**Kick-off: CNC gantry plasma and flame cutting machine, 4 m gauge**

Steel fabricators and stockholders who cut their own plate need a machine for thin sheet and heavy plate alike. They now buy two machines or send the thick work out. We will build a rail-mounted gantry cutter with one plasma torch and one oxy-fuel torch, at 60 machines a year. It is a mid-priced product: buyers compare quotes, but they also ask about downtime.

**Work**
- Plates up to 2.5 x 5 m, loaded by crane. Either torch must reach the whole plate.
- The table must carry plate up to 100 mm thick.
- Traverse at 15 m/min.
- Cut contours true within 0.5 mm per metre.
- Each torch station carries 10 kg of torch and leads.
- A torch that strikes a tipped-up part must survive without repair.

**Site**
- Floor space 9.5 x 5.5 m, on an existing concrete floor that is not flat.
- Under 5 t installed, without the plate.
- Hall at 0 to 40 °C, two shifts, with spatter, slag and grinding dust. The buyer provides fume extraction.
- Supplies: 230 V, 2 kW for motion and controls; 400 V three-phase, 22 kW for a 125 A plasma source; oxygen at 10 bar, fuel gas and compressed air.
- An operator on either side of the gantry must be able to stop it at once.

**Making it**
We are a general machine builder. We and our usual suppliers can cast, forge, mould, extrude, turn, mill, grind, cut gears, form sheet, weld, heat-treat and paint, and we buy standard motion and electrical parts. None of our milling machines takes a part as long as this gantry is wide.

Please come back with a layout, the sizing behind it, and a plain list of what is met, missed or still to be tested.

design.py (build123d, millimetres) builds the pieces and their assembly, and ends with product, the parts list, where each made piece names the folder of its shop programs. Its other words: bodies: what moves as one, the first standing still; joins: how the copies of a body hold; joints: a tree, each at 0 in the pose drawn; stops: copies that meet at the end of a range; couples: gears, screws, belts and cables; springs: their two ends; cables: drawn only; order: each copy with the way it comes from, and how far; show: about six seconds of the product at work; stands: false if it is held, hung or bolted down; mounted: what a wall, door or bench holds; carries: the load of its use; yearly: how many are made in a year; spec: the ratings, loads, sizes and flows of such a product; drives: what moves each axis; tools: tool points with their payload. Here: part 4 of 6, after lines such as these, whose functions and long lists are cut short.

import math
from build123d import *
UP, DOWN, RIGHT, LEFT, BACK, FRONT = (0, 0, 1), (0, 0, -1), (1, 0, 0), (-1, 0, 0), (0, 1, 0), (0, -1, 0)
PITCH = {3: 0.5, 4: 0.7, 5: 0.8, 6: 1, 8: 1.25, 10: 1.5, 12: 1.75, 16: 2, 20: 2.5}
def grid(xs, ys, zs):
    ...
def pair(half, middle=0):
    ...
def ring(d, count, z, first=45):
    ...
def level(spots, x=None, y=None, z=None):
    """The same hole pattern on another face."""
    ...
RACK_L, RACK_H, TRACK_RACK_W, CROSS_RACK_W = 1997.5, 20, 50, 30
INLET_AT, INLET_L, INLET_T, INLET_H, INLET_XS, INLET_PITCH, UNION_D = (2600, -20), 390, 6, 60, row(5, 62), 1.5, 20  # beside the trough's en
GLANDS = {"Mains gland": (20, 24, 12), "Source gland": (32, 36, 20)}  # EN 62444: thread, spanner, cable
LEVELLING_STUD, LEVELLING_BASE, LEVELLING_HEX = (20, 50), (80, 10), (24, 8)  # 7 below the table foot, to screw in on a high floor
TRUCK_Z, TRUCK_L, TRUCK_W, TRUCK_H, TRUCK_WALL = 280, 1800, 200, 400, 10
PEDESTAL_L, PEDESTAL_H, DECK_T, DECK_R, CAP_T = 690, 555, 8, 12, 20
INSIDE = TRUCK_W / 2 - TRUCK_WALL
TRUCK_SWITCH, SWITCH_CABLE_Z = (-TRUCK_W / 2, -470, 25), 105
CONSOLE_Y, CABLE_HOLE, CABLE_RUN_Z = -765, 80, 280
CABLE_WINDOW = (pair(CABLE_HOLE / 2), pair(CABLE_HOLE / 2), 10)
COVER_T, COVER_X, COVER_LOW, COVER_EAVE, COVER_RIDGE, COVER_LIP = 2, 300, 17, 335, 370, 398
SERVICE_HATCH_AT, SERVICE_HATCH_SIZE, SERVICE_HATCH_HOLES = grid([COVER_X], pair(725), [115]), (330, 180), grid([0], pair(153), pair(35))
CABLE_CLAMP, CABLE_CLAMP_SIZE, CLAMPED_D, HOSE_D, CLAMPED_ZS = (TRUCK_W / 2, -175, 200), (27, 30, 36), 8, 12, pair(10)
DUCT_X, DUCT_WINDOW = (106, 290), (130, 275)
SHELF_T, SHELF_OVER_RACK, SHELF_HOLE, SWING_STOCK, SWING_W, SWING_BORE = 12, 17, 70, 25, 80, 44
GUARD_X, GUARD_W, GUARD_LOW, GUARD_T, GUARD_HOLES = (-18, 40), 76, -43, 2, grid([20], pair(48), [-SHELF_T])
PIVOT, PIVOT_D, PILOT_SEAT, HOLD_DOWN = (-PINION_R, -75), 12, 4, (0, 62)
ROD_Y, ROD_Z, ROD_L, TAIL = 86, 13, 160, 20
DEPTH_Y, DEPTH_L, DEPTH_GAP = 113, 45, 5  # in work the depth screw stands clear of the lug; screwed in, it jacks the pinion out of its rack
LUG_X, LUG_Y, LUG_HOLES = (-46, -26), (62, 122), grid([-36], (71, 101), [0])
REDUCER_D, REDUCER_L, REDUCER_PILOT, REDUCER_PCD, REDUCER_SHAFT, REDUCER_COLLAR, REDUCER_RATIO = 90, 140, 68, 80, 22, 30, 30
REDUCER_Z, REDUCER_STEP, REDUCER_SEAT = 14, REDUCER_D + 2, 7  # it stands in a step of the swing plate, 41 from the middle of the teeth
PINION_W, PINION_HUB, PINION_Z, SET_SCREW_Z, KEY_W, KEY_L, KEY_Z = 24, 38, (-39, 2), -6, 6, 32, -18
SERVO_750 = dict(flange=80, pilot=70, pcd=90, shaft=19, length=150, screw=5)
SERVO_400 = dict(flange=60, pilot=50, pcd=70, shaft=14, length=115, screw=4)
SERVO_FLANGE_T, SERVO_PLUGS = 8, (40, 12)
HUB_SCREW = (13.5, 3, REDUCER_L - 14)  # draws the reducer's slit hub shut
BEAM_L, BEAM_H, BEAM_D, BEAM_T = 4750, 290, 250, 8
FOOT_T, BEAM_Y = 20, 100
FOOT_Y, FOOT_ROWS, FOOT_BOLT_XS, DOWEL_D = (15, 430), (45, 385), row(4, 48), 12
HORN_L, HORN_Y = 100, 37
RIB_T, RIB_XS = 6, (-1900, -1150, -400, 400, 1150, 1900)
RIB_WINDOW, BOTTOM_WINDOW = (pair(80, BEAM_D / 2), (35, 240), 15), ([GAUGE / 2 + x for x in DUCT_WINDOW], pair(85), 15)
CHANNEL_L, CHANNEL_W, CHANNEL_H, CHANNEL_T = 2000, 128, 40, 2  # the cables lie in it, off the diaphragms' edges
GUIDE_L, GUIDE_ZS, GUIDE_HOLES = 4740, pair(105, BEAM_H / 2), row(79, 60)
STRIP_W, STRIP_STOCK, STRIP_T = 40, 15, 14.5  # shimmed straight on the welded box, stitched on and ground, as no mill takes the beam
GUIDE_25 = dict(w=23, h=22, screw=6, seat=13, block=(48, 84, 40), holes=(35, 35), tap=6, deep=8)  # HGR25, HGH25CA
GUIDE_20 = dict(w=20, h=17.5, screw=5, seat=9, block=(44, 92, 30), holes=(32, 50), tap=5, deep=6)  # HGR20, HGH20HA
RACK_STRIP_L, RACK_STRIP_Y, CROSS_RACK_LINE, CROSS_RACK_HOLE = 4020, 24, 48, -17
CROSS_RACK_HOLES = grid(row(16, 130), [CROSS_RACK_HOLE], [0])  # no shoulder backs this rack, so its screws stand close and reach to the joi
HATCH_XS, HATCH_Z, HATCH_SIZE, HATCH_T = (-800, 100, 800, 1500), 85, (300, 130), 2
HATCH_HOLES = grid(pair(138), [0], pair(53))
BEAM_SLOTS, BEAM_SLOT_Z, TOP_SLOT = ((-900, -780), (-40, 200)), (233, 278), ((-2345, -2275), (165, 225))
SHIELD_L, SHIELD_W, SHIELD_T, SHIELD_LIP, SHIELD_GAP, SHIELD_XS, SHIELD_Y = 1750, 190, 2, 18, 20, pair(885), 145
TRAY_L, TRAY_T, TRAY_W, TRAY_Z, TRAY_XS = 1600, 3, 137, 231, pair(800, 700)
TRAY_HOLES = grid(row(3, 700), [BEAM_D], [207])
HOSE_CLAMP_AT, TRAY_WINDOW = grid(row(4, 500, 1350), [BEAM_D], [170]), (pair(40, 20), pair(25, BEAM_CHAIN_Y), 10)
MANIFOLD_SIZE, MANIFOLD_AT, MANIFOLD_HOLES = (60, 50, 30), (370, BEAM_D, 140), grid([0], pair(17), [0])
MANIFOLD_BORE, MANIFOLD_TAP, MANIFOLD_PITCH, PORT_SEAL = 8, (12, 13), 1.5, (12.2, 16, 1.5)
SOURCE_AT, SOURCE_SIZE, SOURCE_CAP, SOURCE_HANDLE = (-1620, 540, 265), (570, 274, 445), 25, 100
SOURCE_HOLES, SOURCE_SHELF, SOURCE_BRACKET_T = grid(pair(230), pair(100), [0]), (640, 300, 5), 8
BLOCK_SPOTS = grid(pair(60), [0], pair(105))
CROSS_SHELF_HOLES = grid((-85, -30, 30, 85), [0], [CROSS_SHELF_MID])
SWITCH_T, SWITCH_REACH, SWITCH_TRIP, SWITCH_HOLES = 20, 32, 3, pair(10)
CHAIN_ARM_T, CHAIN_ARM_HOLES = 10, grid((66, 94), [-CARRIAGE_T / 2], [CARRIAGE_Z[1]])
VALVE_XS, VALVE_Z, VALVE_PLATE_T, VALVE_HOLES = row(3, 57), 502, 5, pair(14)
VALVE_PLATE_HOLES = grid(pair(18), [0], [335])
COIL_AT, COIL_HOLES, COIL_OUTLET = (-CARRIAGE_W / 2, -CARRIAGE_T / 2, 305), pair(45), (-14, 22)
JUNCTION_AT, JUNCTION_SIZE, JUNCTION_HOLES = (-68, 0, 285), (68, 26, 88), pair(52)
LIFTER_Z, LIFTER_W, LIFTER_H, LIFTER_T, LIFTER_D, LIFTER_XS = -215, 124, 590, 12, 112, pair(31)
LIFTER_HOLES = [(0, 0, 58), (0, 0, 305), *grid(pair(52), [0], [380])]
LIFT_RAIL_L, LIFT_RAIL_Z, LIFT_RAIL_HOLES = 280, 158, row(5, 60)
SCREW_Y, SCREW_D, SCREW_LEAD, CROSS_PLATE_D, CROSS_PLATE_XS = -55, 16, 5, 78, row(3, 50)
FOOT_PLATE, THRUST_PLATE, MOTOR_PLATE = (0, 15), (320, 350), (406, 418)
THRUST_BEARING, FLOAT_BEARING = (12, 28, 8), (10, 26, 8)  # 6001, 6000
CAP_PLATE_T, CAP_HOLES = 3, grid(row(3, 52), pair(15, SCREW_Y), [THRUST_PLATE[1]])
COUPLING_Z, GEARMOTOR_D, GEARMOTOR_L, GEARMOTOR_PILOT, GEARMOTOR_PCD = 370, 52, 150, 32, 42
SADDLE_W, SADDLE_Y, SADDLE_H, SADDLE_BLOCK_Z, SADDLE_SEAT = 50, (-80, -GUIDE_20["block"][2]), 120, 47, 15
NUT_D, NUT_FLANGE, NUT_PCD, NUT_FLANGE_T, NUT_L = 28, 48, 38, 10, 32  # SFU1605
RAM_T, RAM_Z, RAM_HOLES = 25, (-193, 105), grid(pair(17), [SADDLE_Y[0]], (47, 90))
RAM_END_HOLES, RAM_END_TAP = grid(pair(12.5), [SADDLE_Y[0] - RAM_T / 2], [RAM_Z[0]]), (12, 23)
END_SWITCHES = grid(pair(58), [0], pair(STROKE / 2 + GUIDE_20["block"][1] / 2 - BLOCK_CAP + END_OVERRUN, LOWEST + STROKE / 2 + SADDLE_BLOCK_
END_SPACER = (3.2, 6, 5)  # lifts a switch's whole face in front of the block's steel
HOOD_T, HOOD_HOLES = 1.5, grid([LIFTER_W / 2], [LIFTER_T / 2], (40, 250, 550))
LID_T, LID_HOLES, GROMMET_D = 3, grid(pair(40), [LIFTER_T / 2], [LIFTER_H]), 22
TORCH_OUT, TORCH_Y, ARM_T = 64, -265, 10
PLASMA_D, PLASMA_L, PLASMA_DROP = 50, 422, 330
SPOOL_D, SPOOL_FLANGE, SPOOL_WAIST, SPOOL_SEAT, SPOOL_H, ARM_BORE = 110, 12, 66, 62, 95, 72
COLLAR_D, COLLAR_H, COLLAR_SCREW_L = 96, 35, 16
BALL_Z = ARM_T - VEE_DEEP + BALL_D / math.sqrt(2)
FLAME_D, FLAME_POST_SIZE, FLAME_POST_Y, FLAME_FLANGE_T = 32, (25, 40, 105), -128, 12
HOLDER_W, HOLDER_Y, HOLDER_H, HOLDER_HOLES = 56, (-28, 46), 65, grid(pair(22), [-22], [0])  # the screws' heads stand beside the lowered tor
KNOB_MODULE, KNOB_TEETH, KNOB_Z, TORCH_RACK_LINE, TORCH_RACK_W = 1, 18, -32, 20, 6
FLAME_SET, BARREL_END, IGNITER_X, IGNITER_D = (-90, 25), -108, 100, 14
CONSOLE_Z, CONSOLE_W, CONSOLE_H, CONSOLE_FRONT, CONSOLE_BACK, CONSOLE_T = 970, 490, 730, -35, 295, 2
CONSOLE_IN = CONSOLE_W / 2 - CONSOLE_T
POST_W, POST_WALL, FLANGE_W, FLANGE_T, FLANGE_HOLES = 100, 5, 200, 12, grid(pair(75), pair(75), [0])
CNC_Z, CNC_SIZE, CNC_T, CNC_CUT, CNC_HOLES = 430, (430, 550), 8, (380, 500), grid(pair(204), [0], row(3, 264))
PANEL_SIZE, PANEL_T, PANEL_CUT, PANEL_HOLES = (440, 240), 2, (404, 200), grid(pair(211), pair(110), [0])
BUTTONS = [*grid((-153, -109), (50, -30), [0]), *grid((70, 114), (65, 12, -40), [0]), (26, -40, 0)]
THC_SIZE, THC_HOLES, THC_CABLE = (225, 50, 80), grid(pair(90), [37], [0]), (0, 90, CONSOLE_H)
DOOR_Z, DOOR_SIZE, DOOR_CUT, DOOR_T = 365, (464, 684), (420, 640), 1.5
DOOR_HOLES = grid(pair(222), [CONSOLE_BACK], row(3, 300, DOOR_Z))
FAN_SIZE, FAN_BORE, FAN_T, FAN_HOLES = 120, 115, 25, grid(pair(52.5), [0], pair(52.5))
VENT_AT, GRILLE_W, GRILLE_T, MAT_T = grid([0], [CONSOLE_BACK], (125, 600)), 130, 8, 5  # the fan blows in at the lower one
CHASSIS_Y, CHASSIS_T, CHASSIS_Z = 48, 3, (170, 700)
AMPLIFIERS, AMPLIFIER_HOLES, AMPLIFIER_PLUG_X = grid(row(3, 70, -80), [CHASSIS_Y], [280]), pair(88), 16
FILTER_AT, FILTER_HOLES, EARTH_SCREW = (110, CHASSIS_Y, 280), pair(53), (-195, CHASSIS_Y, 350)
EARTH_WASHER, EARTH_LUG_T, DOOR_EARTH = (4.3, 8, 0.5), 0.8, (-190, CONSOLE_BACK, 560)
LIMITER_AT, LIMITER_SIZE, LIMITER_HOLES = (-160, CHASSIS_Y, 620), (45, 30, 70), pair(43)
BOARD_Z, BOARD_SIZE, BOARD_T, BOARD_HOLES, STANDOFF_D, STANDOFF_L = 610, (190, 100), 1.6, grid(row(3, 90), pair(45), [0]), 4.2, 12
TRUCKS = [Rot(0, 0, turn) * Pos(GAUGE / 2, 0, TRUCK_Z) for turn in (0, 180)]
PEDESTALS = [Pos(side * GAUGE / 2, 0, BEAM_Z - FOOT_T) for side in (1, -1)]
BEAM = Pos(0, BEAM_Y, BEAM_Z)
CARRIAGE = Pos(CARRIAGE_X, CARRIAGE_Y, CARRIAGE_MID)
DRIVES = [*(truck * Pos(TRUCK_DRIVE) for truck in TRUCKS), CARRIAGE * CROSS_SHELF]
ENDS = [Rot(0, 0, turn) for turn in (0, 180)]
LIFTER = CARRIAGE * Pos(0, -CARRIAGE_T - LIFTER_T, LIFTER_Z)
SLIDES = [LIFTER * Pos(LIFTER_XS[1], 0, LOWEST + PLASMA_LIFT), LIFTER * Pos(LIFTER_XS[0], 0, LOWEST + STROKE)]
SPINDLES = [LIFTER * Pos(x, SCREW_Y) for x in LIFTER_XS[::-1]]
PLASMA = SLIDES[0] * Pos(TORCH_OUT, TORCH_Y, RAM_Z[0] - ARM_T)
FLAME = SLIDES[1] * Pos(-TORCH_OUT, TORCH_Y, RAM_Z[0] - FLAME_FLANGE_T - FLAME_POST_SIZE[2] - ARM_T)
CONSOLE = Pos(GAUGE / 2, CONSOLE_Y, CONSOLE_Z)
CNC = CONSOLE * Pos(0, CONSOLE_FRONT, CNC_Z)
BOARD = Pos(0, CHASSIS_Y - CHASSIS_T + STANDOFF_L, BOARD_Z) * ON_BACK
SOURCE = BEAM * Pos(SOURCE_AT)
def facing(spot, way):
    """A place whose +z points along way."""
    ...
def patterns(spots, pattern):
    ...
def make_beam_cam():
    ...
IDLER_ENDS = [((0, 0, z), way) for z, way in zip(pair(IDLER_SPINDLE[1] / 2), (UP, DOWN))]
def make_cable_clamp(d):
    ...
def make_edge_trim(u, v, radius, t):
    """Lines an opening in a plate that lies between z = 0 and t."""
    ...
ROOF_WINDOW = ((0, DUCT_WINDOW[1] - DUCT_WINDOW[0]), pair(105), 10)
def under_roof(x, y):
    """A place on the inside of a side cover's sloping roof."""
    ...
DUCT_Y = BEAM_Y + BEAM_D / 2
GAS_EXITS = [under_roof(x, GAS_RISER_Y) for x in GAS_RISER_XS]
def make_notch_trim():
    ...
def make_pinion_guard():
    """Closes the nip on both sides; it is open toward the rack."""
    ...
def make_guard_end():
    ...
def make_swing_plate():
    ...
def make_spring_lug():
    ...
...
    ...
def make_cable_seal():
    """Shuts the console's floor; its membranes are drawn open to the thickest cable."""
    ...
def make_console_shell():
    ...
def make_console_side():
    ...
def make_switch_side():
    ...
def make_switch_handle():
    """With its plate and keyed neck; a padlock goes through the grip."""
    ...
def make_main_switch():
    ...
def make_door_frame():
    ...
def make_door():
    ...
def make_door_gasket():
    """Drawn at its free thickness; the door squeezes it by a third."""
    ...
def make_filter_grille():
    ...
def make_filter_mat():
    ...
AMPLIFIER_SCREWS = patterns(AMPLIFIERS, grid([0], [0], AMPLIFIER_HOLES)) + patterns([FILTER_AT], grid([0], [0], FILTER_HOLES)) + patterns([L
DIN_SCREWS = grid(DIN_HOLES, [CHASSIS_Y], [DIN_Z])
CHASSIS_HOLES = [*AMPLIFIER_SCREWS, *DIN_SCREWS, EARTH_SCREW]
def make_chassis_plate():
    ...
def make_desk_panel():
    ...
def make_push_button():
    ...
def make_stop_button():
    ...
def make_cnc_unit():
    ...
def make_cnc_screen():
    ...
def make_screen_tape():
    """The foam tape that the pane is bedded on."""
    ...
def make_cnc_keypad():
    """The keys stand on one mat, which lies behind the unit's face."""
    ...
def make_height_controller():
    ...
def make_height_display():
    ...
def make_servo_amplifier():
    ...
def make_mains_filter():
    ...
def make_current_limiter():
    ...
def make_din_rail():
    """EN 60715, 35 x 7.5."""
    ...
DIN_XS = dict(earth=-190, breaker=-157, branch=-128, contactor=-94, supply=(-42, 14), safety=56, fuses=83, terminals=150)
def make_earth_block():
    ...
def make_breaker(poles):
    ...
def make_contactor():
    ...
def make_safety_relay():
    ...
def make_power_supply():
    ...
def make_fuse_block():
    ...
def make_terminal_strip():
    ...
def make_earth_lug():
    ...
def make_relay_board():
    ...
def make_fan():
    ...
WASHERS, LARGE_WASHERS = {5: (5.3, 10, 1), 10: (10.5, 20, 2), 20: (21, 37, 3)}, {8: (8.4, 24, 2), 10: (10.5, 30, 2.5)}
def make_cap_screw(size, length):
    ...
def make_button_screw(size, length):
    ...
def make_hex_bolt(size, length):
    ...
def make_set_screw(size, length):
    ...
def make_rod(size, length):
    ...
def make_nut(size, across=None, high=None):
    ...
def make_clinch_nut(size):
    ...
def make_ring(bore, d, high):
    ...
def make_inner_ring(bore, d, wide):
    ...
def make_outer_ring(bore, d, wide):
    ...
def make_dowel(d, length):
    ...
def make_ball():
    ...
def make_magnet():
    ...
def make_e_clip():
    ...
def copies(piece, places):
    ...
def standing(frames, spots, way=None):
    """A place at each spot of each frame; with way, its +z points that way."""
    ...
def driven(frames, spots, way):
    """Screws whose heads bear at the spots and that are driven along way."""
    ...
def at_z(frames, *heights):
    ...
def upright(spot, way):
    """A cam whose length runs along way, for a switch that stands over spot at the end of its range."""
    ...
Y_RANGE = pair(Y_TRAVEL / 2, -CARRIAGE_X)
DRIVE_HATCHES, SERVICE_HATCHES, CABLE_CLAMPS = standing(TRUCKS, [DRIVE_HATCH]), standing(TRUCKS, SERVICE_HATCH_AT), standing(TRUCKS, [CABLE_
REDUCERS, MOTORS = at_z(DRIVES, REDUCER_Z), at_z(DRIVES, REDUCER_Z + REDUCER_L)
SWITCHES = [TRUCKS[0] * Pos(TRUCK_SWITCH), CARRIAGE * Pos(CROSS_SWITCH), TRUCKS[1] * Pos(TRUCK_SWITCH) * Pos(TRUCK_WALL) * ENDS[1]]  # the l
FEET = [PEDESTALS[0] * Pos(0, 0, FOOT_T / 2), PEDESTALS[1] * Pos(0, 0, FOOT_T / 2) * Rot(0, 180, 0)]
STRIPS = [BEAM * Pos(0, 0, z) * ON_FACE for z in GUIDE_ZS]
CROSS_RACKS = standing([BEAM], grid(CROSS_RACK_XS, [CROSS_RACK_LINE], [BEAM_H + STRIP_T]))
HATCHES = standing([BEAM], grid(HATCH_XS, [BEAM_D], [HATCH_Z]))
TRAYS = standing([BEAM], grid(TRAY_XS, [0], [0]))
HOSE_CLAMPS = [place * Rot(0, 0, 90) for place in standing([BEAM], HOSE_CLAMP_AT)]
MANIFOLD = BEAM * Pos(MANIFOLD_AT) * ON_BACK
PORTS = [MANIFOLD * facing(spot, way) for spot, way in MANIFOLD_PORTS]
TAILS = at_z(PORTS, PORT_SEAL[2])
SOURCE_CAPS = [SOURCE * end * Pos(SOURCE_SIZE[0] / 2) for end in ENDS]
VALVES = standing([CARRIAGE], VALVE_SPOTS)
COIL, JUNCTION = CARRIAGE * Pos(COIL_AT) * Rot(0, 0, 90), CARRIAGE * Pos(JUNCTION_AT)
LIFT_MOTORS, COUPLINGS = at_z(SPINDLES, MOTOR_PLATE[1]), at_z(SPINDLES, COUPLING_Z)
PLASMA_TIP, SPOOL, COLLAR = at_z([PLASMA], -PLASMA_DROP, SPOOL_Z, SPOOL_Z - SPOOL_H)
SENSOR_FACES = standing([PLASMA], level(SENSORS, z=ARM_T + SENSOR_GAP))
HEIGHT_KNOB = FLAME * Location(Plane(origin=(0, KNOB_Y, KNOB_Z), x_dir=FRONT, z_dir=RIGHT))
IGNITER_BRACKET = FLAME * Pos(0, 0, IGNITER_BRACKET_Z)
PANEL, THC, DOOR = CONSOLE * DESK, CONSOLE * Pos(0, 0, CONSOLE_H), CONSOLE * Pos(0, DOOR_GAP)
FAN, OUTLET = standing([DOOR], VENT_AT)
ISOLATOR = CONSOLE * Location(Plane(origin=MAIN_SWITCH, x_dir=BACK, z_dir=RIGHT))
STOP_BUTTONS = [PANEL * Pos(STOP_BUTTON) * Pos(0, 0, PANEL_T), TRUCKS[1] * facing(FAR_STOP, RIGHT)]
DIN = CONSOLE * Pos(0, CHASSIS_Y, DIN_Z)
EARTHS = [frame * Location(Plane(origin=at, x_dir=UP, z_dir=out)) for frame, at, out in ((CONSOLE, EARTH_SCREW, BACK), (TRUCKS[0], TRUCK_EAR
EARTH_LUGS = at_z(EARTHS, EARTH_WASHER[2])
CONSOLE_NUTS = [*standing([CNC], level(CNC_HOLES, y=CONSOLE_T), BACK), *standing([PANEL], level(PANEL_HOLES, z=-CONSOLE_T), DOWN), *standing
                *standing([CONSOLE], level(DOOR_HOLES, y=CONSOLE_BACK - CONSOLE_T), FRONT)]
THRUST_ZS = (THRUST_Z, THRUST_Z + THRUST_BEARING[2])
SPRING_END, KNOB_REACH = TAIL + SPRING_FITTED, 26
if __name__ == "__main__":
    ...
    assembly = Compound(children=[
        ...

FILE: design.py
        *copies(make_button_screw(5, 8), driven(SERVICE_HATCHES, level(SERVICE_HATCH_HOLES, x=COVER_T), LEFT)),  # Service hatch screw
        *copies(make_edge_trim(*ROOF_WINDOW, COVER_T), [truck * under_roof(DUCT_WINDOW[0], y) for truck, y in zip(TRUCKS, pair(-DUCT_Y))]),  # Roof trim
        TRUCKS[0] * Location(Plane.YZ.offset(COVER_X - COVER_T)) * make_notch_trim(),  # Notch trim-1
        *copies(make_hose_grommet(), [TRUCKS[0] * place for place in GAS_EXITS]),  # Hose grommet
        *copies(make_cable_clamp(CLAMPED_D), CABLE_CLAMPS),  # Cable clamp
        *copies(make_cap_screw(6, 35), driven(CABLE_CLAMPS, [(CABLE_CLAMP_SIZE[0], 0, 0)], LEFT)),  # Cable clamp screw
        *copies(make_edge_trim(*CABLE_WINDOW, TRUCK_WALL), standing(TRUCKS, [(INSIDE, CONSOLE_Y, CABLE_RUN_Z)], RIGHT)),  # Wall trim
        TRUCKS[0] * Pos(0, CONSOLE_Y, TRUCK_H - DECK_T) * make_edge_trim(*CABLE_WINDOW, DECK_T),  # Deck trim-1
        *copies(make_limit_switch(), SWITCHES),  # Limit switch
        *copies(make_cap_screw(4, 30), driven(SWITCHES, grid([-SWITCH_T], SWITCH_HOLES, [0]), RIGHT)),  # Switch screw
        *copies(make_wall_grommet(), standing(TRUCKS, patterns([TRUCK_SWITCH], [(TRUCK_WALL, 0, SWITCH_CABLE_Z)]), LEFT)),  # Wall grommet

        *copies(make_swing_plate(), DRIVES),  # Swing plate
        *copies(make_shoulder_screw(), standing(DRIVES, [(*PIVOT, SWING_STOCK), (*HOLD_DOWN, SWING_STOCK)])),  # Shoulder screw
        *copies(make_spring_lug(), DRIVES),  # Spring lug
        *copies(make_cap_screw(6, 30), standing(DRIVES, level(LUG_HOLES, z=19))),  # Lug screw
        *copies(make_rod(10, ROD_L), driven(DRIVES, [(LUG_X[0] + ROD_L, ROD_Y, ROD_Z)], LEFT)),  # Spring rod
        *copies(make_mesh_spring(), standing(DRIVES, [(TAIL, ROD_Y, ROD_Z)], RIGHT)),  # Mesh spring
        *copies(make_ring(*LARGE_WASHERS[10]), standing(DRIVES, [(SPRING_END, ROD_Y, ROD_Z)], RIGHT)),  # Spring washer
        *copies(make_nut(10), standing(DRIVES, [(SPRING_END + LARGE_WASHERS[10][2], ROD_Y, ROD_Z)], RIGHT)),  # Spring nut
        *copies(make_hex_bolt(6, DEPTH_L), driven(DRIVES, [(LUG_X[1] + DEPTH_GAP + DEPTH_L, DEPTH_Y, ROD_Z)], LEFT)),  # Depth screw
        *copies(make_nut(6), standing(DRIVES, [(0, DEPTH_Y, ROD_Z)], RIGHT)),  # Depth nut
        *copies(make_pinion_guard(), DRIVES),  # Pinion guard
        *copies(make_guard_end(), DRIVES),  # Guard end

        *copies(make_button_screw(5, 10), driven(DRIVES, level(GUARD_HOLES, z=-SHELF_T - GUARD_T), UP)),  # Guard screw
        *copies(make_x_reducer_case(), REDUCERS[:2]),  # X reducer case
        REDUCERS[2] * make_y_reducer_case(),  # Y reducer case-1
        *copies(make_x_reducer_input(), REDUCERS[:2]),  # X reducer input
        REDUCERS[2] * make_y_reducer_input(),  # Y reducer input-1
        *copies(make_reducer_output(), DRIVES),  # Reducer output
        *copies(make_cap_screw(6, 16), driven(DRIVES, ring(REDUCER_PCD, 4, REDUCER_Z - REDUCER_SEAT), UP)),  # Reducer screw
        *copies(make_cap_screw(4, 12), driven(REDUCERS, [HUB_SCREW], FRONT)),  # Hub screw
        *copies(make_key(), DRIVES),  # Key
        *copies(make_pinion(), DRIVES),  # Pinion
        *copies(make_set_screw(6, 8), driven(DRIVES, [(0, REDUCER_SHAFT / 2 + 8, SET_SCREW_Z)], FRONT)),  # Pinion set screw
        *copies(make_x_motor_stator(), MOTORS[:2]),  # X motor stator
        *copies(make_x_motor_rotor(), MOTORS[:2]),  # X motor rotor
        *copies(make_cap_screw(5, 20), standing(MOTORS[:2], ring(SERVO_750["pcd"], 4, SERVO_FLANGE_T))),  # X motor screw
        MOTORS[2] * make_y_motor_stator(),  # Y motor stator-1
        MOTORS[2] * make_y_motor_rotor(),  # Y motor rotor-1
        *copies(make_cap_screw(4, 20), standing(MOTORS[2:], ring(SERVO_400["pcd"], 4, SERVO_FLANGE_T))),  # Y motor screw

        BEAM * make_beam_front(),  # Beam front-1
        BEAM * make_beam_back(),  # Beam back-1
        BEAM * Pos(0, 0, BEAM_H - BEAM_T) * make_beam_top(),  # Beam top-1
        BEAM * make_beam_bottom(),  # Beam bottom-1
        *copies(make_beam_end(), standing([BEAM], grid(pair((BEAM_L - RIB_T) / 2), [0], [0]))),  # Beam end
        *copies(make_diaphragm(), standing([BEAM], grid(RIB_XS, [0], [0]))),  # Diaphragm
        *copies(make_cable_channel(), standing([BEAM], grid(pair(CHANNEL_L / 2), [BEAM_D / 2], [RIB_WINDOW[1][0]]))),  # Cable channel
        *copies(make_beam_foot(), FEET),  # Beam foot
        *copies(make_cap_screw(16, 40), standing(PEDESTALS, grid(FOOT_BOLT_XS, FOOT_ROWS, [FOOT_T]))),  # Foot bolt
        *copies(make_dowel(DOWEL_D, 40), standing(PEDESTALS, [(0, FOOT_ROWS[0], -CAP_T)])),  # Foot dowel
        *copies(make_beam_buffer(), standing(FEET, [(-TRUCK_W / 2 - HORN_L, HORN_Y, 0)], LEFT)),  # Beam buffer
        *copies(make_guide_strip(), STRIPS),  # Guide strip
        *copies(make_guide_rail(), at_z(STRIPS, STRIP_T)),  # Guide rail
        *copies(make_cap_screw(6, 20), standing(STRIPS, grid(GUIDE_HOLES, [0], [STRIP_T + GUIDE_25["seat"]]))),  # Guide screw
        BEAM * Pos(0, RACK_STRIP_Y, BEAM_H) * make_rack_strip(),  # Rack strip-1
        *copies(make_cross_rack(), CROSS_RACKS),  # Cross rack
        *copies(make_button_screw(6, 30), standing(CROSS_RACKS, level(CROSS_RACK_HOLES, z=RACK_H))),  # Cross rack screw
        *copies(make_beam_cam(), [SWITCHES[1] * upright((x - SWITCH_T / 2, 0, SWITCH_TRIP - SWITCH_REACH), way) for x, way in zip(Y_RANGE, (LEFT, RIGHT))]),  # Beam cam
        BEAM * Pos(0, BEAM_D) * ON_FACE * make_edge_trim(BEAM_SLOTS[0], BEAM_SLOT_Z, 12, BEAM_T),  # Source slot trim-1
        BEAM * Pos(0, BEAM_D) * ON_FACE * make_edge_trim(BEAM_SLOTS[1], BEAM_SLOT_Z, 12, BEAM_T),  # Tray slot trim-1
        BEAM * Pos(0, 0, BEAM_H - BEAM_T) * make_edge_trim(*TOP_SLOT, 15, BEAM_T),  # Top slot trim-1
        *copies(make_edge_trim(*BOTTOM_WINDOW, BEAM_T), [BEAM * Pos(0, BEAM_D / 2) * end for end in ENDS]),  # Bottom trim
        *copies(make_hatch(), HATCHES),  # Hatch
        *copies(make_button_screw(5, 10), driven(HATCHES, level(HATCH_HOLES, y=HATCH_T), FRONT)),  # Hatch screw
        *copies(make_heat_shield(), standing([BEAM], grid(SHIELD_XS, [SHIELD_Y], [-SHIELD_GAP - SHIELD_T]))),  # Heat shield
        *copies(make_shield_spacer(), standing([BEAM], level(SHIELD_SPOTS, z=-SHIELD_GAP))),  # Shield spacer
        *copies(make_button_screw(6, 30), driven([BEAM], level(SHIELD_SPOTS, z=-SHIELD_GAP - SHIELD_T), UP)),  # Shield screw
        *copies(make_chain_tray(), TRAYS),  # Chain tray
        *copies(make_button_screw(6, 12), driven(TRAYS, level(TRAY_HOLES, y=BEAM_D + TRAY_T), FRONT)),  # Tray screw
        TRAYS[0] * Pos(0, 0, TRAY_Z - TRAY_T) * make_edge_trim(*TRAY_WINDOW, TRAY_T),  # Tray floor trim-1
        *copies(make_cable_clamp(HOSE_D), HOSE_CLAMPS),  # Hose clamp
        *copies(make_cap_screw(6, 35), driven(HOSE_CLAMPS, [(CABLE_CLAMP_SIZE[0], 0, 0)], LEFT)),  # Hose clamp screw
        MANIFOLD * make_gas_manifold(),  # Gas manifold-1
        *copies(make_ring(*PORT_SEAL), PORTS),  # Port seal
        *copies(make_hose_tail(), TAILS),  # Hose tail
        *copies(make_cap_screw(5, 40), standing([MANIFOLD], level(MANIFOLD_HOLES, z=MANIFOLD_SIZE[2]))),  # Manifold screw
        *copies(make_source_bracket(), standing([BEAM], grid(pair(170, SOURCE_AT[0]), [0], [0]))),  # Source bracket
        SOURCE * make_source_shelf(),  # Source shelf-1
        SOURCE * make_plasma_source(),  # Plasma source-1
        *copies(make_source_end_cap(), SOURCE_CAPS),  # Source end cap
        *copies(make_cap_screw(6, 16), driven([SOURCE], level(SOURCE_HOLES, z=-SOURCE_SHELF[2]), UP)),  # Source screw

        *copies(make_guide_block(), [place * ON_FACE for place in standing([CARRIAGE], level(BLOCK_SPOTS, y=GUIDE_25["block"][2]))]),  # Guide block
        CARRIAGE * make_carriage_plate(),  # Carriage plate-1
        *copies(make_cap_screw(6, 16), driven([CARRIAGE], level(BLOCK_SCREWS, y=-9), BACK)),  # Block screw
        CARRIAGE * make_carriage_shelf(),  # Carriage shelf-1
        *copies(make_cap_screw(6, 20), driven([CARRIAGE], level(CROSS_SHELF_HOLES, y=-9), BACK)),  # Shelf screw
        CARRIAGE * make_chain_arm(),  # Chain arm-1
        *copies(make_cap_screw(6, 20), at_z(standing([CARRIAGE], CHAIN_ARM_HOLES), CHAIN_ARM_T)),  # Chain arm screw
        CARRIAGE * make_valve_plate(),  # Valve plate-1
        *copies(make_cap_screw(6, 16), driven([CARRIAGE], level(VALVE_PLATE_HOLES, y=VALVE_PLATE_T), FRONT)),  # Valve plate screw
        *copies(make_gas_valve(), VALVES),  # Gas valve
        *copies(make_valve_coil(), VALVES),  # Valve coil
        *copies(make_cap_screw(4, 12), driven(VALVES, grid(VALVE_HOLES, [VALVE_PLATE_T], [0]), FRONT)),  # Valve screw
        COIL * make_ignition_coil(),  # Ignition coil-1
        JUNCTION * make_junction_box(),  # Junction box-1
        *copies(make_cap_screw(4, 10), driven([COIL], grid([0], [2], COIL_HOLES), FRONT) + driven([JUNCTION], grid([0], [2], JUNCTION_HOLES), FRONT)),  # Box screw

        LIFTER * make_lifter_back(),  # Lifter back-1
        *copies(make_cap_screw(6, 25), driven([LIFTER], LIFTER_HOLES, BACK)),  # Lifter screw
        LIFTER * make_foot_plate(),  # Foot plate-1
        LIFTER * make_thrust_plate(),  # Thrust plate-1
        LIFTER * make_motor_plate(),  # Motor plate-1
        *copies(make_cap_screw(5, 16), driven([LIFTER], level(CROSS_PLATE_SCREWS, y=6), FRONT)),  # Cross plate screw
        *copies(make_lift_rail(), [LIFTER * Pos(x, 0, LIFT_RAIL_Z) * UPRIGHT for x in LIFTER_XS[::-1]]),  # Lift rail
        *copies(make_cap_screw(5, 20), driven([LIFTER], level(LIFT_RAIL_SCREWS, y=-GUIDE_20["seat"]), BACK)),  # Lift rail screw
        *copies(make_lift_block(), [place * UPRIGHT for place in at_z(SLIDES, SADDLE_BLOCK_Z)]),  # Lift block
        *copies(make_saddle(), SLIDES),  # Saddle
        *copies(make_cap_screw(5, 20), driven(SLIDES, level(SADDLE_SCREWS, y=SADDLE_Y[1] - SADDLE_SEAT), BACK)),  # Saddle screw
        *copies(make_ball_screw(), SPINDLES),  # Ball screw
        *copies(make_ball_nut(), standing(SLIDES, [(0, SCREW_Y, SADDLE_H)])),  # Ball nut
        *copies(make_cap_screw(5, 20), standing(SLIDES, level(NUT_SCREWS, z=SADDLE_H + NUT_FLANGE_T))),  # Ball nut screw
        *copies(make_inner_ring(*THRUST_BEARING), at_z(SPINDLES, *THRUST_ZS)),  # Thrust bearing inner
        *copies(make_outer_ring(*THRUST_BEARING), at_z(SPINDLES, *THRUST_ZS)),  # Thrust bearing outer
        *copies(make_inner_ring(*FLOAT_BEARING), at_z(SPINDLES, FLOAT_Z)),  # Floating bearing inner
        *copies(make_outer_ring(*FLOAT_BEARING), at_z(SPINDLES, FLOAT_Z)),  # Floating bearing outer
        *copies(make_ring(12.05, 16, LOCK_Z - THRUST_PLATE[1]), at_z(SPINDLES, THRUST_PLATE[1])),  # Screw collar
        *copies(make_lock_nut(), at_z(SPINDLES, LOCK_Z)),  # Lock nut
        LIFTER * Pos(0, 0, THRUST_PLATE[1]) * make_bearing_cap(),  # Bearing cap-1
        *copies(make_cap_screw(4, 12), at_z(standing([LIFTER], CAP_HOLES), CAP_PLATE_T)),  # Bearing cap screw
        *copies(make_coupling(), COUPLINGS),  # Coupling
        *copies(make_set_screw(4, 6), driven(COUPLINGS, COUPLING_SCREWS, BACK)),  # Coupling set screw
        LIFT_MOTORS[0] * make_lift_motor(),  # Z1 motor-1
        LIFT_MOTORS[0] * make_lift_motor_shaft(),  # Z1 motor shaft-1
        LIFT_MOTORS[1] * make_lift_motor(),  # Z2 motor-1
        LIFT_MOTORS[1] * make_lift_motor_shaft(),  # Z2 motor shaft-1
        *copies(make_cap_screw(4, 20), driven(SPINDLES, ring(GEARMOTOR_PCD, 4, MOTOR_PLATE[0]), UP)),  # Lift motor screw
        *copies(make_ram(), SLIDES),  # Ram
        *copies(make_cap_screw(6, 25), driven(SLIDES, level(RAM_HOLES, y=SADDLE_Y[0] - 14), BACK)),  # Ram screw
        *copies(make_ring(*END_SPACER), standing([LIFTER], END_SWITCHES, FRONT)),  # End switch spacer
        *copies(make_end_switch(), standing([LIFTER], level(END_SWITCHES, y=-END_SPACER[2]))),  # End switch
        *copies(make_cap_screw(3, 20), driven([LIFTER], level(END_SWITCHES, y=-END_SPACER[2] - 8), BACK)),  # End switch screw
        LIFTER * make_lifter_hood(),  # Lifter hood-1
        *copies(make_button_screw(4, 8), [place for side in (1, -1) for place in driven([LIFTER], level(HOOD_HOLES, x=side * (LIFTER_W / 2 + HOOD_T)), (-side, 0, 0))]),  # Hood screw
        LIFTER * Pos(0, 0, LIFTER_H) * make_lifter_lid(),  # Lifter lid-1
        *copies(make_button_screw(4, 10), at_z(standing([LIFTER], LID_HOLES), LID_T)),  # Lid screw
        *copies(make_lid_grommet(), at_z(SPINDLES, LIFTER_H)),  # Lid grommet

        PLASMA * make_plasma_arm(),  # Plasma arm-1
        *copies(make_cap_screw(12, 30), driven([PLASMA], PLASMA_ARM_HOLES, UP) + driven(SLIDES[1:], level(RAM_END_HOLES, z=RAM_Z[0] - FLAME_FLANGE_T), UP)),  # Arm screw
        SPOOL * make_breakaway_spool(),  # Breakaway spool-1
        COLLAR * make_spool_collar(),  # Spool collar-1
        COLLAR * facing((-SPOOL_SEAT / 2 - COLLAR_SCREW_L, 0, COLLAR_H / 2), LEFT) * make_set_screw(6, COLLAR_SCREW_L),  # Collar set screw-1
        *copies(make_ball(), standing([PLASMA], level(BALLS, z=BALL_Z))),  # Seat ball
        *copies(make_magnet(), standing([SPOOL], MAGNETS)),  # Magnet
        SENSOR_FACES[0] * make_touch_sensor(),  # Touch sensor-1
        SENSOR_FACES[1] * make_crash_sensor(),  # Crash sensor-1
        *copies(make_nut(12), standing([SPOOL], level(SENSORS, z=SPOOL_FLANGE))),  # Sensor nut
        *copies(make_lock_knob(), [COLLAR * facing((PLASMA_D / 2 + KNOB_REACH, 0, COLLAR_H / 2), RIGHT), FLAME * facing((0, -FLAME_D / 2 - KNOB_REACH, KNOB_Z), FRONT)]),  # Lock knob
        PLASMA_TIP * make_plasma_torch(),  # Plasma torch-1
        PLASMA_TIP * make_electrode(),  # Electrode-1
        PLASMA_TIP * make_swirl_ring(),  # Swirl ring-1
        PLASMA_TIP * make_plasma_nozzle(),  # Plasma nozzle-1
        PLASMA_TIP * make_retaining_cap(),  # Retaining cap-1
        SLIDES[1] * Pos(0, 0, RAM_Z[0]) * make_flame_flange(),  # Flame flange-1
        FLAME * Pos(FLAME_POST) * make_flame_post(),  # Flame post-1
        FLAME * make_flame_arm(),  # Flame arm-1
        FLAME * make_flame_holder(),  # Flame holder-1
        *copies(make_cap_screw(5, 20), standing([FLAME], level(HOLDER_HOLES, z=ARM_T))),  # Holder screw
        HEIGHT_KNOB * make_height_knob(),  # Height knob-1
        HEIGHT_KNOB * Pos(0, 0, HOLDER_W / 2 + 0.125) * make_e_clip(),  # Knob clip-1
        FLAME * make_flame_torch(),  # Flame torch-1
        FLAME * Pos(0, 0, BARREL_END) * make_flame_nozzle(),  # Flame nozzle-1
        *copies(make_flashback_arrestor(), standing([FLAME], FLAME_INLETS)),  # Flashback arrestor
        IGNITER_BRACKET * make_igniter_bracket(),  # Igniter bracket-1
        IGNITER_BRACKET * Pos(IGNITER_X) * make_igniter(),  # Igniter-1
        *copies(make_set_screw(5, 8), driven([IGNITER_BRACKET], [(0, -FLAME_D / 2 - 8, ARM_T / 2), (IGNITER_X, -IGNITER_D / 2 - 8, ARM_T / 2)], BACK)),  # Igniter set screw

        TRUCKS[0] * Pos(0, CONSOLE_Y, TRUCK_H) * make_console_post(),  # Console post-1
        CONSOLE * make_post_flange(),  # Post flange-1
        CONSOLE * make_console_floor(),  # Console floor-1
        *copies(make_cap_screw(8, 20), driven([CONSOLE], level(FLANGE_HOLES, z=-FLANGE_T), UP)),  # Flange screw
        CONSOLE * make_console_shell(),  # Console shell-1
        CONSOLE * Pos(-CONSOLE_IN - CONSOLE_T / 2) * make_console_side(),  # Console side-1
        CONSOLE * Pos(CONSOLE_IN + CONSOLE_T / 2) * make_switch_side(),  # Switch side-1
        ISOLATOR * make_switch_handle(),  # Switch handle-1
        ISOLATOR * Pos(0, 0, -CONSOLE_T) * make_main_switch(),  # Main switch-1
        CONSOLE * make_cable_seal(),  # Cable seal-1
        CONSOLE * make_door_frame(),  # Door frame-1
        CONSOLE * make_chassis_plate(),  # Chassis plate-1
        CONSOLE * make_door_gasket(),  # Door gasket-1
        DOOR * make_door(),  # Door-1
        *copies(make_button_screw(4, 10), driven([DOOR], level(DOOR_HOLES, y=CONSOLE_BACK + DOOR_T), FRONT)),  # Door screw
        *copies(make_filter_grille(), standing([FAN, OUTLET], [(0, DOOR_T, 0)])),  # Filter grille
        *copies(make_filter_mat(), standing([FAN, OUTLET], [(0, DOOR_T, 0)])),  # Filter mat
        FAN * make_fan(),  # Fan-1
        *copies(make_button_screw(4, 40), driven([FAN], level(FAN_HOLES, y=DOOR_T + GRILLE_T), FRONT)),  # Fan screw
        *copies(make_button_screw(4, 16), driven([OUTLET], level(FAN_HOLES, y=DOOR_T + GRILLE_T), FRONT)),  # Outlet screw
        *copies(make_nut(4), standing([FAN], level(FAN_HOLES, y=-FAN_T), FRONT) + standing([OUTLET], FAN_HOLES, FRONT)),  # Fan nut
        *copies(make_clinch_nut(4), CONSOLE_NUTS),  # Console nut
        *copies(make_clinch_nut(4), standing([CONSOLE], level(CHASSIS_HOLES, y=CHASSIS_Y - CHASSIS_T), FRONT)),  # Chassis nut
        CNC * make_cnc_unit(),  # CNC unit-1
        CNC * make_cnc_screen(),  # CNC screen-1
        CNC * make_screen_tape(),  # Screen tape-1
        CNC * make_cnc_keypad(),  # CNC keypad-1
        *copies(make_button_screw(4, 12), driven([CNC], level(CNC_HOLES, y=-CNC_T), BACK)),  # CNC screw
        PANEL * make_desk_panel(),  # Desk panel-1
        *copies(make_button_screw(4, 8), standing([PANEL], level(PANEL_HOLES, z=PANEL_T)) + standing([THC], level(THC_HOLES, z=2))),  # Panel screw
        *copies(make_push_button(), standing([PANEL], level(BUTTONS, z=PANEL_T))),  # Push button
        *copies(make_nut(16, 24, 8), standing([PANEL], level(BUTTONS, z=-8))),  # Button nut
        *copies(make_stop_button(), STOP_BUTTONS),  # Stop button
        *copies(make_nut(22, 27, 6), at_z(STOP_BUTTONS, -PANEL_T - 6)),  # Stop button ring
        THC * make_height_controller(),  # Height controller-1
        THC * make_height_display(),  # Height display-1
        CONSOLE * Pos(THC_CABLE) * Pos(0, 0, -CONSOLE_T) * make_console_grommet(),  # Console grommet-1
        *copies(make_servo_amplifier(), standing([CONSOLE], AMPLIFIERS)),  # Servo amplifier
        CONSOLE * Pos(FILTER_AT) * make_mains_filter(),  # Mains filter-1
        CONSOLE * Pos(LIMITER_AT) * make_current_limiter(),  # Current limiter-1
        *copies(make_button_screw(4, 8), driven([CONSOLE], level(AMPLIFIER_SCREWS, y=CHASSIS_Y + 2) + level(DIN_SCREWS, y=CHASSIS_Y + 1), FRONT)),  # Chassis screw
        *copies(make_ring(*EARTH_WASHER), EARTHS),  # Earth lock washer
        *copies(make_earth_lug(), EARTH_LUGS),  # Earth lug
        *copies(make_button_screw(4, 8), at_z(EARTH_LUGS[:2], EARTH_LUG_T) + driven(EARTHS[2:], [(0, 0, -DOOR_T)], UP)),  # Earth screw
        EARTH_LUGS[2] * Pos(0, 0, EARTH_LUG_T) * make_nut(4),  # Earth nut-1
        DIN * make_din_rail(),  # DIN rail-1
        DIN * Pos(DIN_XS["earth"]) * make_earth_block(),  # Earth block-1
        DIN * Pos(DIN_XS["breaker"]) * make_breaker(2),  # Breaker-1
        DIN * Pos(DIN_XS["branch"]) * make_breaker(1),  # Branch breaker-1
        DIN * Pos(DIN_XS["contactor"]) * make_contactor(),  # Contactor-1
        DIN * Pos(DIN_XS["safety"]) * make_safety_relay(),  # Safety relay-1
        *copies(make_power_supply(), [DIN * Pos(x) for x in DIN_XS["supply"]]),  # Power supply
        DIN * Pos(DIN_XS["fuses"]) * make_fuse_block(),  # Fuse block-1
        DIN * Pos(DIN_XS["terminals"]) * make_terminal_strip(),  # Terminal strip-1
        *copies(make_ring(3, STANDOFF_D, STANDOFF_L), standing([CONSOLE * BOARD], level(BOARD_HOLES, z=-STANDOFF_L))),  # Standoff
        CONSOLE * BOARD * make_relay_board(),  # Relay board-1
        *copies(make_button_screw(3, 8), standing([CONSOLE * BOARD], level(BOARD_HOLES, z=BOARD_T))),  # Board screw
    ])


# ---------------------------------------------------------------- pieces

S235, DC01, C45, ALU, BRASS, FREE_CUTTING = "mild steel S235", "steel DC01", "steel C45", "aluminium 6061-T6", "brass C360", "free-cutting steel 11SMnPb30"
BLUE, BLACK, GREY, ZINC, DARK = "#1c2f72 paint", "#1b1c1b paint", "#5d625f paint", "zinc steel", "blackened steel"


def made(material, finish, *names, **more):
    return {name: {"folder": name.lower().replace(" ", "_"), "material": material, "finish": finish, **more} for name in names}


def standard(what, *names, **more):
    return {name: {"bought": what, **more} for name in names}


def unit(what, name, finish, material, grams, threads=()):
    return {name: {"bought": what, "finish": finish, "material": material, "grams": grams, **({"threads": list(threads)} if threads else {})}}


def thread(male, d, spots, way, length, pitch=None):
    return [{"male": male, "d": d, "pitch": pitch or PITCH[d], "from": list(spot), "to": list(Vector(spot) + Vector(way) * length)} for spot in spots]


def reducer_threads(pcd, screw, **_):
    return thread(False, 6, ring(REDUCER_PCD, 4, 0), UP, 12) + thread(False, screw, ring(pcd, 4, REDUCER_L), DOWN, 15)


TRIMS = {"Wall trim": ["Truck outer wall-1", "Truck outer wall-2"], "Deck trim": ["Console deck-1"], "Roof trim": ["Right side cover-1", "Left side cover-1"], "Notch trim": ["Right side cover-1"],
         "Bottom trim": ["Beam bottom-1"] * 2, "Source slot trim": ["Beam back-1"], "Tray slot trim": ["Beam back-1"], "Top slot trim": ["Beam top-1"], "Tray floor trim": ["Chain tray-1"]}  # and what they line
ORIGIN, HUB_THREAD = [(0, 0, 0)], thread(False, 4, level([HUB_SCREW], y=-0.75), FRONT, 11)
GEARMOTOR_THREADS = thread(False, 4, ring(GEARMOTOR_PCD, 4, 0), UP, 10)
REDUCER = "planetary reducer 30:1, 110 N m, 90 round flange, shaft 22 x 40, reinforced bearings for 4200 N radial"
X_MOTOR, Y_MOTOR = "AC servo motor 230 V 750 W, 2.4 N m, 3000 rpm, 17-bit encoder", "AC servo motor 230 V 400 W, 1.27 N m, 3000 rpm, 17-bit encoder"
Z1_MOTOR, Z2_MOTOR = "DC gear motor 24 V 40 W, 5:1, 600 rpm, with brake and encoder", "DC gear motor 24 V 20 W, 10:1, 300 rpm, with brake and encoder"
BALL_SCREW = "ball screw SFU1605, ends machined, journals k5"
IDLER, FILTER, ISOLATOR_NAME = "conveyor roller 50 x 170, spindle tapped M8", "fan filter 120 mm with grille and mat, IP54", "main switch 250 V 25 A, two poles and earth terminal, lockable"

FLOOR_CHAIN_NAME, BEAM_CHAIN_NAME = "drag chain 36 x 134, R140, with strain-relief end links", "drag chain 36 x 104, R140, with strain-relief end links"
PLASMA_TORCH, FLAME_TORCH = "plasma machine torch 125 A with consumables", "oxy-fuel machine torch, 32 barrel, module 1 rack, with arrestors"
SOURCE_NAME, CNC_NAME, THC_NAME, VALVE_NAME = "plasma power source 400 V 125 A", "cutting CNC 24 V 40 W, 17 inch", "arc-voltage height controller 24 V, with adjustable motor current limit", "solenoid gas valve 24 V 8 W"

PIECES = {
    **made(S235, GREY, "Bed", "Rail pad", "Side lug", "Track cam", "Left track cam", "End stop", "Stop gusset"),
    **made(S235, "#cfc9a8 paint", "Trough", "Trough foot", "Idler stand", "Inlet plate"),
    **made(S235, DARK, "Rail clamp", "Levelling plate", "Fishplate"),
    **made(S235, DARK, "Swing plate", threads=thread(False, 6, [(0, DEPTH_Y, ROD_Z)], LEFT, TAIL)),
    **made(S235, DARK, "Spring lug", threads=thread(False, 10, [(LUG_X[0], ROD_Y, ROD_Z)], RIGHT, LUG_X[1] - LUG_X[0])),
    **made(S235, "#8a857c steel", "Table side", "Bearer", "Table foot", "Comb"),  # left bare: the cutting current returns through them
    **made(S235, "#4f473f steel", "Slat"),  # bare, dark from mill scale and slag
    **made(C45, "steel", "Track rack", "Cross rack", "Wheel"),
    **made(S235, BLUE, "Truck inner wall", "Truck outer wall", "Deck", "Console deck", "Hanger", "Drive shelf", "Roller plate", "Pedestal cap", "Jack lug", "Cover bracket", "Chain shelf", "Console post",
           "Post flange", "Beam front", "Beam back", "Beam top", "Beam bottom", "Beam end", "Diaphragm", "Beam foot", "Beam cam", "Source bracket", "Source shelf", "Chain tray"),
    **made(DC01, BLUE, "Right side cover", "Left side cover", "Cover end", "Duct", "Hatch", "Drive hatch", "Service hatch", "Cable channel", "Pinion guard", "Guard end"),
    **made(S235, "steel", "Guide strip", "Rack strip"),
    **made(S235, ZINC, "Carriage shelf", "Chain arm", "Valve plate", "Bearing cap", "Plasma arm", "Flame flange", "Flame post", "Flame arm", "Igniter bracket", "Table link", "Scraper holder"),
    **made(C45, ZINC, "Axle", "Roller post"),
    **made(FREE_CUTTING, ZINC, "Wheel spacer", "Bearing spacer", "Shield spacer", "Height knob"),
    **made("case-hardening steel 16MnCr5", DARK, "Pinion"),
    **made("spring steel", DARK, "Mesh spring"),
    **made(C45, DARK, "Scraper"),
    **made(BRASS, "brass", "Gas manifold", "Flame holder"),
    **made("galvanised steel DX51D", ZINC, "Heat shield"),
    **made(ALU, "aluminium", "Carriage plate", "Lifter back", "Foot plate", "Thrust plate", "Motor plate", "Saddle", "Spool collar"),
    **made(ALU, "aluminium", "Breakaway spool", threads=thread(False, 12, SENSORS, UP, SPOOL_FLANGE, 1)),
    **made(ALU, "black anodised aluminium", "Ram", threads=thread(False, 12, RAM_END_HOLES, UP, RAM_END_TAP[1])),
    **made("aluminium 5052-H32", "aluminium", "Lifter lid"),
    **made(DC01, BLACK, "Lifter hood", "Console shell", "Console side", "Switch side", "Door frame", "Door", "Chassis plate"),
    **made(S235, BLACK, "Console floor"),
    **made(DC01, "#f2f2ee paint", "Desk panel"),
    **made("FR4", "green plastic", "Relay board"),

    **standard("ISO4762 M16x40", "Foot bolt"), **standard("ISO4017 M12x60", "Clamp screw"), **standard("ISO4762 M12x25", "End stop screw"), **standard("ISO4762 M10x35", "Squaring screw", "Side screw"),
    **standard("ISO4762 M10x30", "Levelling screw"), **standard("ISO4762 M8x35", "Fishplate screw"), **standard("ISO4762 M8x30", "Rail lug screw"), **standard("ISO4762 M5x40", "Manifold screw"),
    **standard("ISO4762 M12x30", "Arm screw"), **standard("ISO4762 M10x20", "Link screw"), **standard("ISO4762 M10x16", "Work lug screw"), **standard("ISO4017 M6x45", "Depth screw"),
    **standard("ISO4762 M8x25", "Track rack screw"), **standard("ISO4762 M8x20", "Flange screw", "Idler screw"), **standard("ISO4762 M6x35", "Cable clamp screw", "Hose clamp screw"), **standard("ISO4762 M6x30", "Lug screw"),
    **standard("ISO4762 M6x25", "Lifter screw", "Ram screw"), **standard("ISO4762 M6x20", "Guide screw", finish=DARK), **standard("ISO4762 M6x20", "Shelf screw", "Chain arm screw"),
    **standard("ISO4762 M6x16", "Source screw", "Block screw", "Valve plate screw", "Reducer screw"), **standard("ISO4762 M5x16", "Cross plate screw"),
    **standard("ISO4762 M5x20", "X motor screw", "Lift rail screw", "Saddle screw", "Ball nut screw", "Holder screw"), **standard("ISO4762 M4x30", "Switch screw"),
    **standard("ISO4762 M4x20", "Y motor screw", "Lift motor screw"), **standard("ISO4762 M4x12", "Bearing cap screw", "Hub screw", "Valve screw"), **standard("ISO4762 M4x10", "Box screw"),
    **standard("ISO4762 M3x20", "End switch screw"), **standard("ISO7380 M8x16", "Roller screw"), **standard("ISO7380 M6x30", "Cross rack screw", "Shield screw"), **standard("ISO7380 M6x12", "Tray screw"),
    **standard("ISO7380 M6x8", "Cover screw"), **standard("ISO7380 M5x16", "Scraper screw"), **standard("ISO7380 M5x12", "Chain screw", "Cover lip screw"), **standard("ISO7380 M5x10", "Hatch screw", "Guard screw"),
    **standard("ISO7380 M5x8", "Blade screw", "Drive hatch screw", "Service hatch screw"), **standard("ISO7380 M4x40", "Fan screw"), **standard("ISO7380 M4x16", "Outlet screw"), **standard("ISO4026 M6x16", "Collar set screw"),
    **standard("ISO7380 M4x12", "CNC screw"), **standard("ISO7380 M4x10", "Lid screw", "Door screw"), **standard("ISO7380 M4x8", "Hood screw", "Panel screw", "Chassis screw", "Earth screw"),
    **standard("ISO7380 M3x8", "Board screw"), **standard("ISO4026 M6x8", "Pinion set screw"), **standard("ISO4026 M5x8", "Igniter set screw"), **standard("ISO4026 M4x6", "Coupling set screw"),
    **standard("ISO7040 M20", "Axle nut"), **standard("ISO7040 M16", "Roller nut"), **standard("ISO4032 M6", "Depth nut"), **standard("ISO7040 M10", "Spring nut"), **standard("ISO4035 M12x1", "Sensor nut"),
    **standard("ISO4032 M4", "Fan nut", "Earth nut"), **standard("CLINCH M4", "Console nut", "Chassis nut"), **standard("CLINCH M5", "Chain nut", "Drive hatch nut", "Service hatch nut"),
    **standard("ISO7089 M10", "Work lug washer"), **standard("ISO7089 M5", "Blade washer"),
    **standard("ISO4035 M16x1", "Button nut"), **standard("ISO7089 M20", "Axle washer"), **standard("ROD M10x160", "Spring rod"), **standard("ISO2338 12x40", "Foot dowel"), **standard("DIN6799 8", "Knob clip"),
    **standard("BALL 8", "Seat ball"), **standard("MAGNET 15x6", "Magnet"), **standard("STANDOFF M3x12", "Standoff"),
    **standard("BEARING 6205", "Wheel bearing inner", "Wheel bearing outer"), **standard("BEARING 6204", "Side roller inner", "Side roller outer"),
    **standard("BEARING 6001", "Thrust bearing inner", "Thrust bearing outer"), **standard("BEARING 6000", "Floating bearing inner", "Floating bearing outer"),

    **unit("rail 24 kg/m, 2 m, head ground, web drilled", "Rail", "steel", "steel", 47000),
    **unit("large washer ISO 7093 M10", "Spring washer", ZINC, "steel", 12),
    **unit("large washer ISO 7093 M8", "Roller washer", ZINC, "steel", 6),
    **unit("levelling foot M20 x 50, steel base 80, for 30 kN", "Levelling foot", ZINC, "steel", 550, thread(True, LEVELLING_STUD[0], [(0, 0, LEVELLING_BASE[1] + LEVELLING_HEX[1])], UP, LEVELLING_STUD[1])),
    **unit("cable lug DIN 46235, 35 mm2, M10", "Work lug", "copper", "copper", 35), **unit("cable lug DIN 46235, 35 mm2, M8", "Rail lug", "copper", "copper", 35),
    **unit("ring cable lug DIN 46234, 2.5 mm2, M4", "Earth lug", "copper", "copper", 1), **unit("toothed lock washer DIN 6798 A 4.3", "Earth lock washer", ZINC, "steel", 0.1),
    **unit("spacer ring 12 x 16 x 5", "Screw collar", "steel", "steel", 3), **unit("spacer ring 3.2 x 6 x 5", "End switch spacer", "brass", "brass", 0.9),
    **unit("parallel key DIN 6885 6 x 6 x 32", "Key", "steel", "steel", 9),
    **unit("shoulder screw ISO 7379 12 x 25, thread shortened to 12", "Shoulder screw", DARK, "steel", 45, thread(True, 10, [(0, 0, -SWING_STOCK)], DOWN, SHELF_T)),
    **unit("bearing lock nut RN12, M12 x 1, with set screw", "Lock nut", DARK, "steel", 15, thread(False, 12, ORIGIN, UP, 8, 1)),
    **unit("gland lock nut M20 x 1.5", "Inlet nut", "brass", "brass", 8, thread(False, 20, ORIGIN, UP, 5, 1.5)),
    **unit("sealing washer DIN 7603 A 12 x 16 x 1.5", "Port seal", "copper", "copper", 1),
    **unit("twin cable clamp DIN 3015-3, 8 and 8", "Cable clamp", "black plastic", "PA6", 40), **unit("twin hose clamp DIN 3015-3, 12 and 12", "Hose clamp", "black plastic", "PA6", 40),
    **{name: piece for trim in TRIMS for name, piece in unit("edge trim, cut to length", trim, "black rubber", "rubber EPDM", 20).items()},
    **unit("rubber buffer 40 x 30, M10", "Track buffer", "black rubber", "rubber NR", 70, thread(True, 10, ORIGIN, DOWN, 10)),
    **unit("rubber buffer 30 x 20, M8", "Beam buffer", "black rubber", "rubber NR", 35, thread(True, 8, ORIGIN, DOWN, 12)),
    **unit("bulkhead hose union M20 x 1.5", "Inlet fitting", "brass", "brass", 85, thread(True, UNION_D, ORIGIN, DOWN, 12, INLET_PITCH)),
    **{name: unit(f"cable gland M{size} x 1.5, for {cable} mm cable", name, "brass", "brass", grams, thread(True, size, ORIGIN, DOWN, 8, INLET_PITCH))[name] for (name, (size, _, cable)), grams in zip(GLANDS.items(), (45, 110))},
    **unit(IDLER, "Chain idler", ZINC, "steel", 400), **unit(IDLER, "Idler spindle", "steel", "steel", 150, [tap for end, way in IDLER_ENDS for tap in thread(False, 8, [end], way, 15)]),
    **unit("hose tail M12 x 1.5", "Hose tail", "brass", "brass", 20, thread(True, 12, ORIGIN, DOWN, 12, MANIFOLD_PITCH)),
    **unit(FLOOR_CHAIN_NAME, "Floor chain fixed run", "black plastic", "PA6-GF30", 3350), **unit(FLOOR_CHAIN_NAME, "Floor chain moving run", "black plastic", "PA6-GF30", 4600),
    **unit(BEAM_CHAIN_NAME, "Beam chain fixed run", "black plastic", "PA6-GF30", 1800), **unit(BEAM_CHAIN_NAME, "Beam chain moving run", "black plastic", "PA6-GF30", 2600),
    **unit("plunger limit switch 24 V, trips at 1.5 of 4 mm", "Limit switch", "dark grey plastic", "zinc", 150),
    **unit(REDUCER, "X reducer case", "aluminium", "steel", 2800, reducer_threads(**SERVO_750)), **unit(REDUCER, "Y reducer case", "aluminium", "steel", 2600, reducer_threads(**SERVO_400)),
    **unit(REDUCER, "X reducer input", "steel", "steel", 300, HUB_THREAD), **unit(REDUCER, "Y reducer input", "steel", "steel", 300, HUB_THREAD), **unit(REDUCER, "Reducer output", "steel", "steel", 900),
    **unit(X_MOTOR, "X motor stator", BLACK, "aluminium", 2100), **unit(X_MOTOR, "X motor rotor", "steel", "steel", 800),
    **unit(Y_MOTOR, "Y motor stator", BLACK, "aluminium", 1000), **unit(Y_MOTOR, "Y motor rotor", "steel", "steel", 400),
    **unit("linear guide HGR25 with HGH25CA blocks", "Guide rail", "steel", "steel", 15200),
    **unit("linear guide HGR25 with HGH25CA blocks", "Guide block", "steel", "steel", 510, thread(False, 6, block_holes(GUIDE_25), DOWN, GUIDE_25["deep"])),
    **unit("linear guide HGR20 with HGH20HA block", "Lift rail", "steel", "steel", 620),
    **unit("linear guide HGR20 with HGH20HA block", "Lift block", "steel", "steel", 390, thread(False, 5, block_holes(GUIDE_20), DOWN, GUIDE_20["deep"])),
    **unit(BALL_SCREW, "Ball screw", "steel", "steel", 520, thread(True, 12, [(0, 0, LOCK_Z - 2)], UP, 13, 1)), **unit(BALL_SCREW, "Ball nut", "steel", "steel", 190),
    **unit("jaw coupling 25 x 30, bores 10", "Coupling", "aluminium", "aluminium", 35, thread(False, 4, level(COUPLING_SCREWS, y=-5), FRONT, 7.5)),
    **unit(Z1_MOTOR, "Z1 motor", BLACK, "steel", 1000, GEARMOTOR_THREADS), **unit(Z1_MOTOR, "Z1 motor shaft", "steel", "steel", 300),
    **unit(Z2_MOTOR, "Z2 motor", BLACK, "steel", 1000, GEARMOTOR_THREADS), **unit(Z2_MOTOR, "Z2 motor shaft", "steel", "steel", 300),
    **unit("proximity switch 24 V, 8 mm square, 2.5 mm range", "End switch", "black plastic", "PBT-GF30", 5),
    **unit("grommet 22 x 3", "Lid grommet", "black rubber", "rubber EPDM", 2), **unit("grommet 22 x 2", "Console grommet", "black rubber", "rubber EPDM", 2),
    **unit("grommet 22 x 10", "Wall grommet", "black rubber", "rubber EPDM", 3), **unit("grommet 22 x 2, bore 12", "Hose grommet", "black rubber", "rubber EPDM", 2),
    **unit("membrane cable entry plate 80 x 80", "Cable seal", "black rubber", "rubber EPDM", 50), **unit("self-adhesive foam strip 22 x 3, cut to length", "Door gasket", "black rubber", "foam", 20),
    **unit(SOURCE_NAME, "Plasma source", "#b4b4b0 paint", "steel", 44000, thread(False, 6, SOURCE_HOLES, UP, 15)), **unit(SOURCE_NAME, "Source end cap", "black plastic", "PC-ABS V0", 2000),
    **unit(VALVE_NAME, "Gas valve", "brass", "brass", 250, thread(False, 4, grid(VALVE_HOLES, [0], [0]), FRONT, 10)), **unit(VALVE_NAME, "Valve coil", "black plastic", "PA6-GF30", 130),
    **unit("spark igniter module 24 V 10 W", "Ignition coil", "black plastic", "PBT-GF30", 200),
    **unit("sensor and valve distribution box 24 V, 12 ports", "Junction box", "black plastic", "PA6-GF30", 210),
    **unit("proximity switch 24 V, M12 x 1, 2 mm range, with plug", "Crash sensor", "white plastic", "brass", 60, thread(True, 12, ORIGIN, UP, 50, 1)),
    **unit("proximity switch 24 V, M12 x 1, 2 mm range, short", "Touch sensor", "steel", "brass", 25, thread(True, 12, ORIGIN, UP, 30, 1)),
    **unit("star knob DIN 6336, M8 x 26", "Lock knob", "black plastic", "steel", 25, thread(True, 8, ORIGIN, DOWN, KNOB_REACH)),
    **unit(PLASMA_TORCH, "Plasma torch", "#d9d5c4 plastic", "brass", 1500), **unit(PLASMA_TORCH, "Electrode", "copper", "copper", 25), **unit(PLASMA_TORCH, "Swirl ring", "white plastic", "ceramic", 10),
    **unit(PLASMA_TORCH, "Plasma nozzle", "copper", "copper", 25), **unit(PLASMA_TORCH, "Retaining cap", "#3a2418 plastic", "brass", 90),
    **unit(FLAME_TORCH, "Flame torch", "brass", "brass", 1800), **unit(FLAME_TORCH, "Flame nozzle", "copper", "copper", 200), **unit(FLAME_TORCH, "Flashback arrestor", "steel", "brass", 130),
    **unit("pilot igniter with spark electrode", "Igniter", "brass", "brass", 160),
    **unit(CNC_NAME, "CNC unit", "#262624 plastic", "aluminium", 6000), **unit(CNC_NAME, "CNC screen", "#f6f6fa plastic", "glass", 900), **unit(CNC_NAME, "CNC keypad", "#a9a9a4 plastic", "PC", 150),
    **unit(CNC_NAME, "Screen tape", "black rubber", "rubber EPDM", 5),
    **unit(THC_NAME, "Height controller", "#2a2a2c plastic", "steel", 780), **unit(THC_NAME, "Height display", "#6f62d8 plastic", "glass", 20),
    **unit("push button 16 mm, 24 V", "Push button", "dark grey plastic", "PA6", 15, thread(True, 16, ORIGIN, DOWN, 14, 1)),
    **unit("emergency stop button 22 mm, two contacts", "Stop button", "#d02820 plastic", "PA6", 50, thread(True, 22, ORIGIN, DOWN, 14, 1)),
    **unit("lock ring M22 x 1", "Stop button ring", "black plastic", "PA6", 3, thread(False, 22, ORIGIN, UP, 6, 1)),
    **unit("servo amplifier 230 V 750 W, 15 A peak, with safe torque off and dynamic brake", "Servo amplifier", "dark grey plastic", "aluminium", 1300),
    **unit("mains filter 250 V 16 A", "Mains filter", "steel", "steel", 300),
    **unit("DIN rail 35 x 7.5", "DIN rail", ZINC, "steel", 120),
    **unit("circuit breaker C16, two poles, DIN rail clip", "Breaker", "white plastic", "PA6 V0", 220),
    **unit("circuit breaker C6, one pole and neutral, DIN rail clip", "Branch breaker", "white plastic", "PA6 V0", 120),
    **unit(ISOLATOR_NAME, "Main switch", "dark grey plastic", "PA6 V0", 150, thread(False, 22, ORIGIN, DOWN, 14, 1)), **unit(ISOLATOR_NAME, "Switch handle", "#d02820 plastic", "PA6", 60, thread(True, 22, [(0, 0, -CONSOLE_T)], DOWN, 12, 1)),
    **unit("fuse terminals 24 V, four ways, 1 A, 2 A, 4 A and 5 A, DIN rail clip", "Fuse block", "black plastic", "PA6 V0", 70),
